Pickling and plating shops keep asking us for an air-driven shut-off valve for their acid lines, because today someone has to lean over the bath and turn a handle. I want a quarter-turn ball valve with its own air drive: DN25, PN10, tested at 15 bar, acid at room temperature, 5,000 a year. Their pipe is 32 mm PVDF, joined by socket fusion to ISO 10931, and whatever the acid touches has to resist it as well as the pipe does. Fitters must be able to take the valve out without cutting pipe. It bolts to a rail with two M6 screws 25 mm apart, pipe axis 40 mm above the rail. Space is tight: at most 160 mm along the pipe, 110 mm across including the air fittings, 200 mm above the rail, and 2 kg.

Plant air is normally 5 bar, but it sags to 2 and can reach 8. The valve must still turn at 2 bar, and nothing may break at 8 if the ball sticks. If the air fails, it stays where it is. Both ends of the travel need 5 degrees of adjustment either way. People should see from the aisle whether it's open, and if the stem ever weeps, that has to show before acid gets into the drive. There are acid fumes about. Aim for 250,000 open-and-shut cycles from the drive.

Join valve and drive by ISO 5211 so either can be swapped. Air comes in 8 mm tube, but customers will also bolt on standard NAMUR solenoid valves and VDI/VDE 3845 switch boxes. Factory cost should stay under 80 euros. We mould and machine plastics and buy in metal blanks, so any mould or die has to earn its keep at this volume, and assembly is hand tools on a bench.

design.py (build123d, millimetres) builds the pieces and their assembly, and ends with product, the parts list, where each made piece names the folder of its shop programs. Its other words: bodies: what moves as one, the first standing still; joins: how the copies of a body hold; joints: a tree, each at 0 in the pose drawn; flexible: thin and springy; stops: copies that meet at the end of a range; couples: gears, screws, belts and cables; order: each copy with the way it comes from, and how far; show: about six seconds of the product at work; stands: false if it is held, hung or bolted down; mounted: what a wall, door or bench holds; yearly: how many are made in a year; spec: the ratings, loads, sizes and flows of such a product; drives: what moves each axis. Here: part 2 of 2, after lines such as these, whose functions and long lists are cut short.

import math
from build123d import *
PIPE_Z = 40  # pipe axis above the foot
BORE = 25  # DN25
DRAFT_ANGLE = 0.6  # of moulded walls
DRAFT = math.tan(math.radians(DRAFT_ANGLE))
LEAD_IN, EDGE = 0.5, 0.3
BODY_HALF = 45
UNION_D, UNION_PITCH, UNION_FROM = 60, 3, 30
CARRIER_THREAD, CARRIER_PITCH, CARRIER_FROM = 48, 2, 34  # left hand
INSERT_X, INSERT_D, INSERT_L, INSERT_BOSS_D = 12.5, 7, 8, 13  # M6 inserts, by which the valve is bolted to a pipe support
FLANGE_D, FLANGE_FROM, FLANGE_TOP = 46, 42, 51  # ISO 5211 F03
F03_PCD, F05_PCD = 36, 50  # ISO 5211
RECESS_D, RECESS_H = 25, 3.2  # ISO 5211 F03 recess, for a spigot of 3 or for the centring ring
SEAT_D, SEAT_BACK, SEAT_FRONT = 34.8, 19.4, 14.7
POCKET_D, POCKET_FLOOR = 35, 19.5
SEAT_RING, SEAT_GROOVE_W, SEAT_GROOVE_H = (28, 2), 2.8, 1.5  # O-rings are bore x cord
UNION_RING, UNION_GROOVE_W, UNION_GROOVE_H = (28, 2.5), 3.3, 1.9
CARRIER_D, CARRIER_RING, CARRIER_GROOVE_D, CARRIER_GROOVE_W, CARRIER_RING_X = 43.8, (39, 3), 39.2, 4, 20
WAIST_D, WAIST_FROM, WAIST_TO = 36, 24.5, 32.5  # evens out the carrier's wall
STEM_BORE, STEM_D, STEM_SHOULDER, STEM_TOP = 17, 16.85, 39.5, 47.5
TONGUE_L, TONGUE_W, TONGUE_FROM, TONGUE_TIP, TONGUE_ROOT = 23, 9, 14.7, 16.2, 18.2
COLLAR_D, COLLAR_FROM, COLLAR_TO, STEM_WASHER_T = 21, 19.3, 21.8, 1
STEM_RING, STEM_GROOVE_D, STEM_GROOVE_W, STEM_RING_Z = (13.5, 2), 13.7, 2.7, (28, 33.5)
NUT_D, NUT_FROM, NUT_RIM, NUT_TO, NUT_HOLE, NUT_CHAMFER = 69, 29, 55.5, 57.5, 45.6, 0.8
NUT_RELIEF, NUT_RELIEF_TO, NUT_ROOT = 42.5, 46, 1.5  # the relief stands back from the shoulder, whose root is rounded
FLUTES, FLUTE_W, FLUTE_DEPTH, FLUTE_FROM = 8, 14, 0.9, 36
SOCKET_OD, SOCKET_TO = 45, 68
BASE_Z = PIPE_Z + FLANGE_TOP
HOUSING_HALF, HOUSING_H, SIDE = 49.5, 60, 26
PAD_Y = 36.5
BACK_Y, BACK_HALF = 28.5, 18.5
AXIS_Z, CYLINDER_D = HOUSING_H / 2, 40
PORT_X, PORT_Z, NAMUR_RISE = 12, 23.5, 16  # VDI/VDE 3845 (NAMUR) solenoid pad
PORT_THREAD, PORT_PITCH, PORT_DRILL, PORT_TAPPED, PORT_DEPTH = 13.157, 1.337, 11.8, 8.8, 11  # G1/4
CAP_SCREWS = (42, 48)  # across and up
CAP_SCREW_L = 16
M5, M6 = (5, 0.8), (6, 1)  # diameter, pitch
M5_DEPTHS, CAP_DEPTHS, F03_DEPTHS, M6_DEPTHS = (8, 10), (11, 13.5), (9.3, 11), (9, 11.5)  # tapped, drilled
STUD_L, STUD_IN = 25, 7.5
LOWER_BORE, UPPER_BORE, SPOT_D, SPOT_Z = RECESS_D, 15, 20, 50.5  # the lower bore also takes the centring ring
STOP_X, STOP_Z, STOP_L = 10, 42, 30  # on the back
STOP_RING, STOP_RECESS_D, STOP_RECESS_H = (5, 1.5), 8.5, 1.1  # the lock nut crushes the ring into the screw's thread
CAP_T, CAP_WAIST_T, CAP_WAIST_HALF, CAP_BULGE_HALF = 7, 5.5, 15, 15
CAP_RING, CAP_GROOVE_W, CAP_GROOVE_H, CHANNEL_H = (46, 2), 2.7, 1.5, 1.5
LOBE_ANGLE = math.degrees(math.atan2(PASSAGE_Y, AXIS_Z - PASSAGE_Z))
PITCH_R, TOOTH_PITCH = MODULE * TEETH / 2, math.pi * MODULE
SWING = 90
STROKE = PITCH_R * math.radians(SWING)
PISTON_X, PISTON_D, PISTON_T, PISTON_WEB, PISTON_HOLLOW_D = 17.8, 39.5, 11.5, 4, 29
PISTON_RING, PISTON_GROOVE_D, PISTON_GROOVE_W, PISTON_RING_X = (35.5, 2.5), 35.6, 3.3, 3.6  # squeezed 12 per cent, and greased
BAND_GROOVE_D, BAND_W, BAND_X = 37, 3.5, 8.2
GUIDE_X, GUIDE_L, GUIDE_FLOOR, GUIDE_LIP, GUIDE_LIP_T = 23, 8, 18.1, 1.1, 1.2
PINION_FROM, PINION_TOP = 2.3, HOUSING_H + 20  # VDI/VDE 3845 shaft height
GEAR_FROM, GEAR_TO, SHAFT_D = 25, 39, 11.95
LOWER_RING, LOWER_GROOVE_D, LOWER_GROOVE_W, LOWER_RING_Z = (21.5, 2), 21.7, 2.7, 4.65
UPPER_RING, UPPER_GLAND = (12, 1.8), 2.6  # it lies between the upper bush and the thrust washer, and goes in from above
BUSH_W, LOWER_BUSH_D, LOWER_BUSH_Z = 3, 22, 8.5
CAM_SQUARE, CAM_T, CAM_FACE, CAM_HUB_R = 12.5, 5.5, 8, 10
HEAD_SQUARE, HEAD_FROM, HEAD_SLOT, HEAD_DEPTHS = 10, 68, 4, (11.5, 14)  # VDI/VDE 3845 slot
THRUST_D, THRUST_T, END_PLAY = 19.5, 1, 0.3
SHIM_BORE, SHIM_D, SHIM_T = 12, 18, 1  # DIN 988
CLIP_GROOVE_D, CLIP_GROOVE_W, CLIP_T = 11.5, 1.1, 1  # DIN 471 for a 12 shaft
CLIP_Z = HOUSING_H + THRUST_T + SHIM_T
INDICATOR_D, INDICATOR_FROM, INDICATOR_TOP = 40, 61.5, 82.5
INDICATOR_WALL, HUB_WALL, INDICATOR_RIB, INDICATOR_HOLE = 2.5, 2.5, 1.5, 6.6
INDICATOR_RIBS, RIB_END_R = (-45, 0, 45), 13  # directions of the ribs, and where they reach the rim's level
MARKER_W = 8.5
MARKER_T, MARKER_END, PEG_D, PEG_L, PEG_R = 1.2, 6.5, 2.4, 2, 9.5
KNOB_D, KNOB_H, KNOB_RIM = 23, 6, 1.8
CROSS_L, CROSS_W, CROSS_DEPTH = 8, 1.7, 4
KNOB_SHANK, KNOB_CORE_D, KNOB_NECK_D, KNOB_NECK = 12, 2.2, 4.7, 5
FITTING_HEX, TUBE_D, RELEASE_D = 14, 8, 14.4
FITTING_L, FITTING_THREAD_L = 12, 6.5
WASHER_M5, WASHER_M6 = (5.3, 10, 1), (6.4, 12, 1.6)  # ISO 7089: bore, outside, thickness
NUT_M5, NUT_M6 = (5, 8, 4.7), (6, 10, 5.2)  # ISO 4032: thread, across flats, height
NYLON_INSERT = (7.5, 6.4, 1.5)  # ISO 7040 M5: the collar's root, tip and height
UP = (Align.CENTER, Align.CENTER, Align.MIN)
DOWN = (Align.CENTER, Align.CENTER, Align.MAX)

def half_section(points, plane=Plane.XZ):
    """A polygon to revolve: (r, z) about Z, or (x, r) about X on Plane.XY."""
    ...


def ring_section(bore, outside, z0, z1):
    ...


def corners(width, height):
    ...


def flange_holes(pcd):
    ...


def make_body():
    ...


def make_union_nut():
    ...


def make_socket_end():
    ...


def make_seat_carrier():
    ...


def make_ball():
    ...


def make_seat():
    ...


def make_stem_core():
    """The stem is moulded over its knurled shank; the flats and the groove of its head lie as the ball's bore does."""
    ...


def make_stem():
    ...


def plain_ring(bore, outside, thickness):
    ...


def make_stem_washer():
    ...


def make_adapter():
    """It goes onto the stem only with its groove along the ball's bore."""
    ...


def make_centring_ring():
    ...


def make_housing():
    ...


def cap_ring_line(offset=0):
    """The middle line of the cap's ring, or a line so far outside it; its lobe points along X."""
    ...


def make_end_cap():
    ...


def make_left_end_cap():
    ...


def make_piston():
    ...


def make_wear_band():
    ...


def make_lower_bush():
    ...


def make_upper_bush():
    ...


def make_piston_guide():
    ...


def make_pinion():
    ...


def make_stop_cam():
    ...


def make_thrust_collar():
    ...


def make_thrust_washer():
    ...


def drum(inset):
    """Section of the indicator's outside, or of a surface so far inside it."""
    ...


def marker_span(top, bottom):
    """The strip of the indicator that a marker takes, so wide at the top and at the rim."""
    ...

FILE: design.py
def make_indicator():
    roof, hub = INDICATOR_TOP - INDICATOR_WALL, HEAD_SQUARE + 2 * HUB_WALL
    with BuildPart() as indicator:
        revolve(drum(0), Axis.Z)
        revolve(drum(INDICATOR_WALL), Axis.Z, mode=Mode.SUBTRACT)
        # The wall keeps its thickness behind the markers
        with BuildPart():
            extrude(marker_span(MARKER_W + 4, MARKER_W + 3.5), amount=INDICATOR_D / 2, dir=(0, -1, 0))
            mirror(about=Plane.XZ)
            revolve(drum(MARKER_T), Axis.Z, mode=Mode.INTERSECT)
            revolve(drum(INDICATOR_WALL + MARKER_T), Axis.Z, mode=Mode.SUBTRACT)
        # Square hub, tied to the rim by six ribs that clear the circlip
        with BuildPart():
            with BuildSketch(Plane.XY.offset(roof)):
                for angle in INDICATOR_RIBS:
                    Rectangle(INDICATOR_D - INDICATOR_WALL, INDICATOR_RIB, rotation=angle)
            extrude(amount=INDICATOR_FROM - roof, taper=DRAFT_ANGLE)
            revolve(half_section([(0, INDICATOR_FROM), (RIB_END_R, INDICATOR_FROM), (hub / 2 + 1.5, HEAD_FROM + 1), (0, HEAD_FROM + 1)]), Axis.Z, mode=Mode.SUBTRACT)
        with BuildSketch(Plane.XY.offset(roof)):
            RectangleRounded(hub, hub, 3)
        extrude(amount=HEAD_FROM + 1 - roof, taper=DRAFT_ANGLE)
        with BuildSketch(Plane.XY.offset(HEAD_FROM + 1)):
            RectangleRounded(HEAD_SQUARE + 0.3, HEAD_SQUARE + 0.3, 1)
        extrude(amount=roof - HEAD_FROM - 1, taper=DRAFT_ANGLE, mode=Mode.SUBTRACT)
        # Seats of the two markers
        with BuildPart(mode=Mode.SUBTRACT):
            extrude(marker_span(MARKER_W + 0.9, MARKER_W + 0.5), amount=INDICATOR_D / 2, dir=(0, -1, 0))
            mirror(about=Plane.XZ)
            revolve(drum(MARKER_T), Axis.Z, mode=Mode.SUBTRACT)
        with BuildSketch(Plane.XY.offset(INDICATOR_TOP)):
            Circle(INDICATOR_HOLE / 2)
            with Locations((0, PEG_R), (0, -PEG_R)):
                Circle(PEG_D / 2 + 0.1)
        extrude(amount=-INDICATOR_WALL - MARKER_T, mode=Mode.SUBTRACT)
    return indicator.part


def marker_sector():
    with BuildPart() as sector:
        revolve(drum(0), Axis.Z)
        extrude(marker_span(MARKER_W - 0.2, MARKER_W + 0.2), amount=INDICATOR_D / 2, dir=(0, -1, 0), mode=Mode.INTERSECT)
    return sector.part


def make_marker():
    """A clip that shows which way the ball's bore lies."""
    with BuildPart() as marker:
        add(marker_sector())
        revolve(drum(MARKER_T), Axis.Z, mode=Mode.SUBTRACT)
        with Locations((0, -PEG_R, INDICATOR_TOP - MARKER_T)):
            Cylinder(PEG_D / 2, PEG_L, align=DOWN)
    return marker.part


def knob_head():
    r = KNOB_D / 2
    with BuildPart() as head:
        with BuildSketch(Plane.XZ):
            with BuildLine():
                Polyline((0, KNOB_H), (0, 0), (r, 0), (r, KNOB_RIM))
                TangentArc((0, KNOB_H), (r, KNOB_RIM), tangent=(1, 0))
            make_face()
        revolve(axis=Axis.Z)
        # Cross recess
        with BuildSketch(Plane.XY.offset(KNOB_H)):
            Rectangle(CROSS_L, CROSS_W)
            Rectangle(CROSS_W, CROSS_L)
        extrude(amount=-CROSS_DEPTH, taper=4, mode=Mode.SUBTRACT)
        # Cored from below, inside the rim that clamps the markers
        revolve(half_section([(4.5, 0), (9, 0), (8.5, 1.2), (5, 2.5)]), Axis.Z, mode=Mode.SUBTRACT)
    return head.part


def knob_core(tip):
    return [(KNOB_CORE_D / 2, tip), (KNOB_CORE_D / 2 + tip * DRAFT, 0)]


def make_indicator_screw():
    r = M6[0] / 2
    with BuildPart() as screw:
        add(knob_head())
        revolve(half_section([(KNOB_NECK_D / 2, 0), (KNOB_NECK_D / 2, -KNOB_NECK), (r, -KNOB_NECK), (r, 0.7 - KNOB_SHANK), (r - 0.7, -KNOB_SHANK), *knob_core(-KNOB_SHANK)]), Axis.Z)
    return screw.part


# ---------------------------------------------------------------- Bought parts
def make_o_ring(bore, cord):
    with BuildPart() as ring:
        Torus((bore + cord) / 2, cord / 2)
    return ring.part


def make_cap_ring():
    """A round O-ring, as it lies in the cap's groove."""
    line = cap_ring_line()
    with BuildPart() as ring:
        with BuildSketch(Plane(line @ 0, z_dir=line % 0)):
            Circle(CAP_RING[1] / 2)
        sweep(path=line)
    return ring.part


def make_foot_insert():
    with BuildPart() as insert:
        revolve(ring_section(M6[0], INSERT_D, -INSERT_L, 0), Axis.Z)
    return insert.part


def make_cap_screw():
    r = M5[0] / 2
    with BuildPart() as screw:
        revolve(half_section([(0, 5), (3.85, 5), (4.25, 4.5), (4.25, 0), (r, 0), (r, 0.6 - CAP_SCREW_L), (r - 0.6, -CAP_SCREW_L), (0, -CAP_SCREW_L)]), Axis.Z)
        with BuildSketch(Plane.XY.offset(5)):
            RegularPolygon(2, 6, major_radius=False)
        extrude(amount=-2.75, mode=Mode.SUBTRACT)
    return screw.part


def make_set_screw(d, length):
    with BuildPart() as screw:
        revolve(half_section([(0, 0), (d / 2, 0), (d / 2, 0.6 - length), (d / 2 - 0.6, -length), (0, -length)]), Axis.Z)
        with BuildSketch():
            RegularPolygon(d / 4, 6, major_radius=False)
        extrude(amount=-0.6 * d, mode=Mode.SUBTRACT)
    return screw.part


def make_nut(d, flats, height):
    with BuildPart() as nut:
        with BuildSketch():
            RegularPolygon(flats / 2, 6, major_radius=False)
        extrude(amount=height)
        r, edge = flats / 2, 0.6 * flats
        revolve(half_section([(d / 2, 0), (r, 0), (edge, 0.07 * flats), (edge, height - 0.07 * flats), (r, height), (d / 2, height)]), Axis.Z, mode=Mode.INTERSECT)
    return nut.part


def make_flange_nut():
    (d, _, height), (root, tip, collar) = NUT_M5, NYLON_INSERT
    with BuildPart() as nut:
        add(make_nut(*NUT_M5))
        revolve(half_section([(d / 2, height), (root / 2, height), (tip / 2, height + collar), (d / 2, height + collar)]), Axis.Z)
    return nut.part


def make_circlip():
    with BuildPart() as clip:
        with BuildSketch():
            with Locations((-0.4, 0)):
                Circle(CLIP_GROOVE_D / 2 + 1.4)
            with Locations((7.2, 2.1), (7.2, -2.1)):
                Circle(1.7)
                Circle(0.85, mode=Mode.SUBTRACT)
            Circle(CLIP_GROOVE_D / 2, mode=Mode.SUBTRACT)
            Rectangle(SHIM_D, 1, align=(Align.MIN, Align.CENTER), mode=Mode.SUBTRACT)
        extrude(amount=CLIP_T)
    return clip.part


def make_fitting():
    """Push-in fitting; its hexagon stands on z = 0."""
    r, hexagon = FITTING_HEX / 2, FITTING_L - 4
    with BuildPart() as fitting:
        with BuildSketch():
            RegularPolygon(r, 6, major_radius=False)
        extrude(amount=hexagon)
        revolve(half_section([(0, 0), (r + 1.2, 0), (r + 1.2, hexagon - 0.7), (r, hexagon), (0, hexagon)]), Axis.Z, mode=Mode.INTERSECT)
        Cylinder(r - 0.3, FITTING_L, align=UP)
        Cylinder(PORT_THREAD / 2, FITTING_THREAD_L, align=DOWN)
        revolve(half_section([(0, -FITTING_THREAD_L), (3, -FITTING_THREAD_L), (3, -3), (TUBE_D / 2, -3), (TUBE_D / 2, 5), (5.6, 5), (5.6, 8), (4.8, 8), (4.8, FITTING_L), (0, FITTING_L)]), Axis.Z, mode=Mode.SUBTRACT)
    return fitting.part


def make_release_collar():
    r, face = RELEASE_D / 2, FITTING_L + 3
    with BuildPart() as collar:
        revolve(half_section([(TUBE_D / 2, 6), (5.6, 6), (5.6, 8), (4.8, 8), (4.8, FITTING_L + 1), (r, FITTING_L + 1), (r, face - LEAD_IN), (r - LEAD_IN, face), (TUBE_D / 2 + LEAD_IN, face), (TUBE_D / 2, face - LEAD_IN)]), Axis.Z)
    return collar.part


# ---------------------------------------------------------------- Places
def on_pipe(side, x=0):
    """On the pipe's axis, with z pointing out of the right (1) or the left (-1) end."""
    return Location((side * x, 0, PIPE_Z), (0, side * 90, 0))


def on_bore(side, x):
    return Location((side * x, 0, BASE_Z + AXIS_Z), (0, side * 90, 0))


def on_cap(side, x=0):
    """On an end of the housing, with x pointing down."""
    return on_bore(side, HOUSING_HALF + x) * Rot(0, 0, 90 - side * 90)


def on_stem(z=0):
    return Location((0, 0, PIPE_Z + z))


def on_pinion(z=0):
    return Location((0, 0, BASE_Z + z))


def on_piston(side, x=0):
    """x runs from the head toward the rack's end."""
    return Location((side * (PISTON_X - x), 0, BASE_Z + AXIS_Z), (0, 0, 90 + side * 90))


def on_back(x, y):
    return Location((x, y, BASE_Z + STOP_Z), (-90, 0, 0))


def on_port(x):
    return Location((x, -PAD_Y, BASE_Z + PORT_Z), (90, 0, 0))


def under_flange(x, y, z):
    return Location((x, y, z), (180, 0, 0))


SIDES = (-1, 1)

if __name__ == "__main__":
    seat, socket_end, union_nut = make_seat(), make_socket_end(), make_union_nut()
    cap_ring, piston, wear_band, guide, marker = make_cap_ring(), make_piston(), make_wear_band(), make_piston_guide(), make_marker()
    cap_screw, stud, stop_screw = make_cap_screw(), make_set_screw(M5[0], STUD_L), make_set_screw(M6[0], STOP_L)
    fitting, release_collar = make_fitting(), make_release_collar()
    studs, washer_z = flange_holes(F03_PCD), PIPE_Z + FLANGE_FROM
    assembly = Compound(children=[
        on_stem() * make_body(),  # Body-1
        *[under_flange(side * INSERT_X, 0, 0) * make_foot_insert() for side in SIDES],  # Foot insert
        Location((0, 0, PIPE_Z), (90, 0, 0)) * make_ball(),  # Ball-1
        on_stem() * make_stem(),  # Stem-1
        on_stem() * make_stem_core(),  # Stem core-1
        on_stem(COLLAR_TO) * make_stem_washer(),  # Stem washer-1
        *[on_stem(z) * make_o_ring(*STEM_RING) for z in STEM_RING_Z],  # Stem ring
        *[on_pipe(side) * seat for side in SIDES],  # Seat
        *[on_pipe(side, (SEAT_BACK + POCKET_FLOOR + SEAT_GROOVE_H) / 2) * make_o_ring(*SEAT_RING) for side in SIDES],  # Seat ring
        on_pipe(1) * make_seat_carrier(),  # Seat carrier-1
        on_pipe(1, CARRIER_RING_X) * make_o_ring(*CARRIER_RING),  # Carrier ring-1
        *[on_pipe(side, BODY_HALF - UNION_GROOVE_H / 2) * make_o_ring(*UNION_RING) for side in SIDES],  # Union ring
        *[on_pipe(side) * socket_end for side in SIDES],  # Socket end
        *[on_pipe(side) * Rot(0, 0, 180 / FLUTES) * union_nut for side in SIDES],  # Union nut
        on_stem(STEM_SHOULDER) * make_adapter(),  # Adapter-1
        on_stem(FLANGE_TOP - RECESS_H) * make_centring_ring(),  # Centring ring-1
        on_pinion() * make_housing(),  # Housing-1
        on_pinion() * make_pinion(),  # Pinion-1
        on_pinion(LOWER_RING_Z) * make_o_ring(*LOWER_RING),  # Lower ring-1
        on_pinion(HOUSING_H - UPPER_GLAND / 2) * make_o_ring(*UPPER_RING),  # Upper ring-1
        on_pinion(LOWER_BUSH_Z) * make_lower_bush(),  # Lower bush-1
        on_pinion(SPOT_Z - END_PLAY) * make_upper_bush(),  # Upper bush-1
        on_pinion(GEAR_TO) * make_stop_cam(),  # Stop cam-1
        on_pinion(GEAR_TO + CAM_T) * make_thrust_collar(),  # Thrust collar-1
        on_pinion(HOUSING_H) * make_thrust_washer(),  # Thrust washer-1
        on_pinion(HOUSING_H + THRUST_T) * plain_ring(SHIM_BORE, SHIM_D, SHIM_T),  # Shim-1
        on_pinion(CLIP_Z) * make_circlip(),  # Circlip-1
        *[on_piston(side) * piston for side in SIDES],  # Piston
        *[on_piston(side, GUIDE_X) * guide for side in SIDES],  # Piston guide
        *[on_bore(side, PISTON_X + PISTON_RING_X) * make_o_ring(*PISTON_RING) for side in SIDES],  # Piston ring
        *[on_bore(side, PISTON_X + BAND_X) * wear_band for side in SIDES],  # Wear band
        on_cap(1) * make_end_cap(),  # End cap-1
        on_cap(-1) * make_left_end_cap(),  # Left end cap-1
        *[on_cap(side, CAP_GROOVE_H / 2) * Rot(0, 0, side * LOBE_ANGLE) * cap_ring for side in SIDES],  # Cap ring
        *[on_bore(side, HOUSING_HALF + CAP_T) * Pos(z, y) * cap_screw for side in SIDES for y, z in corners(*CAP_SCREWS)],  # Cap screw
        *[on_back(side * STOP_X, CAM_FACE + STOP_L) * stop_screw for side in SIDES],  # Stop screw
        *[on_back(side * STOP_X, BACK_Y - STOP_RECESS_H / 2) * make_o_ring(*STOP_RING) for side in SIDES],  # Stop ring
        *[on_back(side * STOP_X, BACK_Y) * plain_ring(*WASHER_M6) for side in SIDES],  # Stop washer
        *[on_back(side * STOP_X, BACK_Y + WASHER_M6[2]) * make_nut(*NUT_M6) for side in SIDES],  # Lock nut
        *[on_port(side * PORT_X) * fitting for side in SIDES],  # Air fitting
        *[on_port(side * PORT_X) * release_collar for side in SIDES],  # Release collar
        on_pinion() * make_indicator(),  # Indicator-1
        *[on_pinion() * Rot(0, 0, turn) * marker for turn in (0, 180)],  # Marker
        on_pinion(INDICATOR_TOP) * make_indicator_screw(),  # Indicator screw-1
        *[under_flange(x, y, BASE_Z + STUD_IN - STUD_L) * stud for x, y in studs],  # Stud
        *[under_flange(x, y, washer_z) * plain_ring(*WASHER_M5) for x, y in studs],  # Flange washer
        *[under_flange(x, y, washer_z - WASHER_M5[2]) * make_flange_nut() for x, y in studs],  # Flange nut
    ])


# ---------------------------------------------------------------- Product
def made(folder, material, finish, **more):
    return {"folder": folder, "material": material, "finish": finish, **more}


def o_ring(size, compound):
    return {"bought": f"ORING {size[0]}x{size[1]}", "material": f"rubber {compound}", "finish": "#8a4a3c rubber" if compound == "FKM" else "black rubber"}


def stainless(name):
    return {"bought": name, "material": "stainless steel 304", "finish": "stainless steel"}


def thread(male, d, pitch, start, end):
    return {"male": male, "d": d, "pitch": pitch, "from": start, "to": end}


def copies(name, numbers):
    return [f"{name}-{n}" for n in numbers]


def put(names, way, travel):
    return {"put": [names] if isinstance(names, str) else names, "from": way, "travel": travel}


def sprung(name):
    return {"put": [name], "in_place": "opened"}


def piston_steps(n):
    side = SIDES[n - 1]
    return [{"put": [f"Piston-{n}"]}, put(f"Piston ring-{n}", [side, 0, 0], 15), sprung(f"Wear band-{n}"), put(f"Piston guide-{n}", [0, -side, 0], 10)]


def cap_steps(n, cap):
    side = SIDES[n - 1]
    out = [side, 0, 0]
    return [{"group": f"cap {n}", "steps": [{"put": [cap]}, put(f"Cap ring-{n}", [-side, 0, 0], 10)]}, put(f"@cap {n}", out, 20),
            put(copies("Cap screw", range(4 * n - 3, 4 * n + 1)), out, 25)]


def union_steps(n):
    out = [SIDES[n - 1], 0, 0]
    return [put(f"Union ring-{n}", out, 10), put(f"Socket end-{n}", out, 20), put(f"Union nut-{n}", out, 45)]


# The wetted pieces are moulded in PVDF, in tools cut for its shrinkage. Their sealing diameters and threads are cut afterwards, with stock for a shrinkage of 2 to 3 per cent.
PVDF, PVDF_SHRINKAGE = "PVC", 0.025
NATURAL = "#f1efe2 plastic"
ABOVE, BELOW, FRONT, BEHIND, RIGHT, LEFT = [0, 0, 1], [0, 0, -1], [0, -1, 0], [0, 1, 0], [1, 0, 0], [-1, 0, 0]
FITTING = "push-in fitting R1/4 for 8 mm tube, 10 bar, thread coated with sealant"
STROKE_SECONDS, STEM_TORQUE = 0.5, 3  # the ball needs 3 N m; the two racks give 3.8 at 2 bar and 9.6 at 5
PISTON_AREA = math.pi * CYLINDER_D ** 2 / 4
FORCE_PER_BAR = 0.85 * 0.1 * PISTON_AREA  # N a piston, with 15 per cent lost to friction

product = {
    "name": "Pneumatic PVDF true-union ball valve DN25",
    "yearly": 5000,
    "pieces": {
        "Body": made("body", PVDF, NATURAL, threads=[thread(True, UNION_D, UNION_PITCH, [side * BODY_HALF, 0, 0], [side * UNION_FROM, 0, 0]) for side in SIDES]
                     + [thread(False, CARRIER_THREAD, CARRIER_PITCH, [BODY_HALF, 0, 0], [CARRIER_FROM, 0, 0])]),
        "Union nut": made("union_nut", PVDF, NATURAL, threads=[thread(False, UNION_D, UNION_PITCH, [0, 0, NUT_FROM], [0, 0, NUT_RELIEF])]),
        "Socket end": made("socket_end", PVDF, NATURAL),
        # The carrier's thread is cut left-handed, on it and in the body; the list gives no hand
        "Seat carrier": made("seat_carrier", PVDF, NATURAL, threads=[thread(True, CARRIER_THREAD, CARRIER_PITCH, [0, 0, WAIST_TO], [0, 0, BODY_HALF])]),
        "Ball": made("ball", PVDF, NATURAL),
        "Stem": made("stem", PVDF, NATURAL),
        "Stem core": made("stem_core", "stainless steel 303", "stainless steel"),
        "Seat": made("seat", "PTFE", "white plastic"),
        "Stem washer": made("stem_washer", "PTFE", "white plastic"),
        "Adapter": made("adapter", "stainless steel 303", "stainless steel"),
        "Centring ring": made("centring_ring", "PP", "black plastic"),
        "Housing": made("housing", "aluminium 6063-T6", "#d0d1cc anodised aluminium",
                        threads=[thread(False, *M5, [x, y, 0], [x, y, F03_DEPTHS[0]]) for x, y in flange_holes(F03_PCD)]
                        + [thread(False, *M6, [side * STOP_X, BACK_Y - STOP_RECESS_H, STOP_Z], [side * STOP_X, math.sqrt((CYLINDER_D / 2) ** 2 - (STOP_Z - AXIS_Z) ** 2), STOP_Z]) for side in SIDES]),
        "End cap": made("end_cap", "aluminium A380", "#3f97f7 paint"),
        "Left end cap": made("left_end_cap", "aluminium A380", "#3f97f7 paint"),
        "Piston": made("piston", "aluminium A380", "aluminium"),
        "Wear band": made("wear_band", "acetal (POM)", "white plastic", flexible=True),
        "Piston guide": made("piston_guide", "PA6", "black plastic"),
        "Pinion": made("pinion", "alloy steel 42CrMo4", "nickel", threads=[thread(False, *M6, [0, 0, PINION_TOP], [0, 0, PINION_TOP - HEAD_DEPTHS[0]])]),
        "Stop cam": made("stop_cam", "sintered steel", "blackened steel"),
        "Lower bush": made("lower_bush", "acetal (POM)", "white plastic", flexible=True),
        "Upper bush": made("upper_bush", "acetal (POM)", "white plastic"),
        "Thrust collar": made("thrust_collar", "acetal (POM)", "white plastic"),
        "Thrust washer": made("thrust_washer", "acetal (POM)", "white plastic"),
        "Indicator": made("indicator", "ABS", "#26292a plastic"),
        "Marker": made("marker", "ABS", "#e8ee1c plastic"),
        "Indicator screw": made("indicator_screw", "PA6", "#26292a plastic", threads=[thread(True, *M6, [0, 0, -KNOB_NECK], [0, 0, -KNOB_SHANK])]),
        "Stem ring": o_ring(STEM_RING, "FKM"),
        "Seat ring": o_ring(SEAT_RING, "FKM"),
        "Carrier ring": o_ring(CARRIER_RING, "FKM"),
        "Union ring": o_ring(UNION_RING, "FKM"),
        "Lower ring": o_ring(LOWER_RING, "NBR"),
        "Upper ring": o_ring(UPPER_RING, "NBR"),
        "Piston ring": o_ring(PISTON_RING, "NBR"),
        "Cap ring": {**o_ring(CAP_RING, "NBR"), "bought": f"O-ring {CAP_RING[0]} x {CAP_RING[1]} NBR 70 Shore", "grams": 0.6},
        "Stop ring": o_ring(STOP_RING, "NBR"),
        "Shim": {**stainless("DIN 988 shim washer 12x18x1"), "grams": 1.1},
        "Circlip": {"bought": "DIN 471 circlip 12x1", "material": "stainless spring steel 301", "finish": "stainless steel", "grams": 0.5, "flexible": True},
        "Cap screw": stainless(f"ISO4762 M5x{CAP_SCREW_L}"),
        "Foot insert": {"bought": f"INSERT M6x{INSERT_L}", "material": "brass C360", "finish": "brass"},
        "Stop screw": stainless(f"ISO4026 M6x{STOP_L}"),
        "Stop washer": stainless("ISO7089 M6"),
        "Lock nut": stainless("ISO4032 M6"),
        # The studs are set with thread locker before the actuator goes on, so their nuts need no counter-hold
        "Stud": stainless(f"ISO4026 M5x{STUD_L}"),
        "Flange washer": stainless("ISO7089 M5"),
        "Flange nut": stainless("ISO7040 M5"),
        "Air fitting": {"bought": FITTING, "material": "brass C360", "finish": "nickel", "grams": 12, "threads": [thread(True, PORT_THREAD, PORT_PITCH, [0, 0, 0], [0, 0, -FITTING_THREAD_L])]},
        "Release collar": {"bought": FITTING, "material": "acetal (POM)", "finish": "#26292a plastic", "grams": 1},
    },
    # The ball also floats a tenth along the pipe, and bushes, washers and shim may creep round; each is listed with what it mostly moves with
    "bodies": {
        "frame": ["Body-1", "Housing-1"],
        "spindle": ["Pinion-1", "Lower ring-1", "Lower bush-1", "Stop cam-1", "Thrust collar-1", "Shim-1", "Circlip-1", "Indicator-1", "Marker-1", "Marker-2", "Indicator screw-1",
                    "Adapter-1", "Stem core-1", "Stem-1", "Stem ring-1", "Stem ring-2", "Ball-1"],
        "left piston": ["Piston-1", "Piston ring-1", "Wear band-1", "Piston guide-1"],
        "right piston": ["Piston-2", "Piston ring-2", "Wear band-2", "Piston guide-2"],
    },
    "joins": [["Stem-1", "Stem core-1", "overmould"], *[[insert, "Body-1", "press"] for insert in copies("Foot insert", (1, 2))]],
    "joints": [
        {"name": "ball turn", "type": "hinge", "on": "frame", "moves": "spindle", "at": [0, 0, BASE_Z + AXIS_Z], "axis": ABOVE, "range": [0, SWING]},
        {"name": "left stroke", "type": "slide", "on": "frame", "moves": "left piston", "at": [-PISTON_X, 0, BASE_Z + AXIS_Z], "axis": LEFT, "range": [0, STROKE]},
        {"name": "right stroke", "type": "slide", "on": "frame", "moves": "right piston", "at": [PISTON_X, 0, BASE_Z + AXIS_Z], "axis": RIGHT, "range": [0, STROKE]},
    ],
    "couples": [{"follows": "left stroke", "drive": "ball turn", "ratio": STROKE / SWING, "between": ["Piston-1", "Pinion-1"]},
                {"follows": "right stroke", "drive": "ball turn", "ratio": STROKE / SWING, "between": ["Piston-2", "Pinion-1"]}],
    # Each stop can be set 5 degrees either way, by less than a turn of its screw; the range is that of the stops as set
    "stops": [{"joint": "ball turn", "at": 0, "between": ["Stop cam-1", "Stop screw-1"]}, {"joint": "ball turn", "at": SWING, "between": ["Stop cam-1", "Stop screw-2"]}],
    # Air at 2 to 8 bar is the only supply; there are no cables, boards or sensors. The left fitting feeds the room between the pistons and opens the valve;
    # the right one feeds both end chambers through the passage and the caps, and shuts it. Rated at 5 bar, peak at 8.
    "drives": [{"joint": joint, "by": ["Housing-1", piston], "rated": round(5 * FORCE_PER_BAR), "peak": round(8 * FORCE_PER_BAR), "speed": round(STROKE / STROKE_SECONDS), "brake": False}
               for joint, piston in (("left stroke", "Piston-1"), ("right stroke", "Piston-2"))],

    # The valve's rings go in with silicone grease; the actuator's bore, rings, bushes and teeth with lithium grease.
    "order": [
        {"put": ["Body-1"]},
        put(copies("Foot insert", (1, 2)), BELOW, 15),
        put("Seat ring-1", RIGHT, 70), put("Seat-1", RIGHT, 70),
        # The stem comes out of its mould with the core in it; listed one after the other
        {"group": "stem", "steps": [{"put": ["Stem core-1"]}, put("Stem-1", BELOW, 25), put("Stem washer-1", ABOVE, 30), put("Stem ring-1", ABOVE, 25), put("Stem ring-2", ABOVE, 20)]},
        {"put": ["@stem"], "path": [[0, 0, -(STEM_TOP + TONGUE_FROM) / 2], [70, 0, 0]]},
        put("Ball-1", RIGHT, 70),
        {"group": "carrier", "steps": [{"put": ["Seat carrier-1"]}, put("Carrier ring-1", LEFT, 12), put("Seat ring-2", LEFT, 12), put("Seat-2", LEFT, 12)]},
        put("@carrier", RIGHT, 40),  # screwed in until the ball drags; the socket's raised face can follow it by half a turn
        *union_steps(1), *union_steps(2),
        put("Adapter-1", ABOVE, 20), put("Centring ring-1", ABOVE, 20),
        {"group": "actuator", "steps": [
            {"put": ["Housing-1"]},
            {"put": ["Thrust collar-1"], "path": [[0, 0, -15], [70, 0, 0]]},
            {"put": ["Stop cam-1"], "path": [[0, 0, -10], [70, 0, 0]]},
            {"group": "pinion", "steps": [{"put": ["Pinion-1"]}, sprung("Lower bush-1"), put("Lower ring-1", BELOW, 10)]},
            put("@pinion", BELOW, 85),
            # Air pushes the pinion down, so that its circlip holds the thrust washer shut over the upper ring
            put("Upper bush-1", ABOVE, 35), put("Upper ring-1", ABOVE, 25), put("Thrust washer-1", ABOVE, 25), put("Shim-1", ABOVE, 25), put("Circlip-1", ABOVE, 25),
            # Both pistons go in at once, with the pinion turned just past 120 degrees, and are wound in by it; listed one after the other
            {"group": "left piston", "steps": piston_steps(1)}, put("@left piston", LEFT, 70),
            {"group": "right piston", "steps": piston_steps(2)}, put("@right piston", RIGHT, 70),
            *cap_steps(1, "Left end cap-1"), *cap_steps(2, "End cap-1"),
            put(copies("Stop screw", (1, 2)), BEHIND, 25), put(copies("Stop ring", (1, 2)), BEHIND, 20), put(copies("Stop washer", (1, 2)), BEHIND, 20), put(copies("Lock nut", (1, 2)), BEHIND, 20),
            put(["Air fitting-1", "Release collar-1"], FRONT, 15), put(["Air fitting-2", "Release collar-2"], FRONT, 15),
            put("Indicator-1", ABOVE, 25), put(copies("Marker", (1, 2)), ABOVE, 25), put("Indicator screw-1", ABOVE, 20),
            put(copies("Stud", range(1, 5)), BELOW, 15)]},
        put("@actuator", ABOVE, 30),  # with its markers in line with the adapter's groove
        *[{"put": [f"{name}-{n}"], "path": [[0, 0, -drop], [0, math.copysign(30, y), 0]]} for name, drop in (("Flange washer", 8.7), ("Flange nut", 7.7)) for n, (x, y) in enumerate(flange_holes(F03_PCD), 1)],
    ],
    "show": [{"move": {"ball turn": angle}, "seconds": 1.5} for angle in (SWING, 0, SWING, 0)],
    # In use it hangs in a pipeline, which is welded into both sockets, and its foot may be bolted to a support; loose on its foot, it tips at about 8 degrees.
    "stands": False,
    "mounted": ["Socket end-1", "Socket end-2"],
    "spec": {
        "grams": 1500,  # an estimate: 0.5 kg of valve and 1 kg of actuator
        "size": [2 * SOCKET_TO, None, BASE_Z + INDICATOR_TOP + KNOB_H],
        "mates": [["Housing-1", "G1/4"], ["Housing-1", f"PCD {F03_PCD}"], ["Housing-1", f"PCD {F05_PCD}"], ["Body-1", f"PCD {F03_PCD}"]],
        # The torque is the drag of the seats on the ball. A stuck ball takes the racks' whole 15.4 N m at 8 bar, through adapter and stem alone.
        "loads": [{"in": "Body-1", "bar": 10}, {"in": "Housing-1", "bar": 8}, {"joint": "ball turn", "newton_metres": STEM_TORQUE}],
        # Both pistons drive; their forces are listed as one torque on the pinion
        "work": [{"drive": "ball turn", "by": "fluid", "out": "ball turn", "travel": SWING, "newtons": 1000 * STEM_TORQUE, "rated": round(2 * 5 * FORCE_PER_BAR * PITCH_R)}],
        "flows": [{"of": "acid", "bar": 10, "in": [3 - SOCKET_TO, 0, PIPE_Z], "out": [SOCKET_TO - 3, 0, PIPE_Z], "open": {"ball turn": SWING}, "shut": {"ball turn": 0}, "bore": BORE},
                  {"of": "air", "bar": 8, "in": [-PORT_X, -PAD_Y - 2, BASE_Z + PORT_Z], "out": [-PISTON_X + 3, 0, BASE_Z + AXIS_Z], "bore": 2},
                  *[{"of": "air", "bar": 8, "in": [PORT_X, -PAD_Y - 2, BASE_Z + PORT_Z], "out": [side * HOUSING_HALF, 0, BASE_Z + AXIS_Z], "bore": 1.5} for side in SIDES]],
    },
}
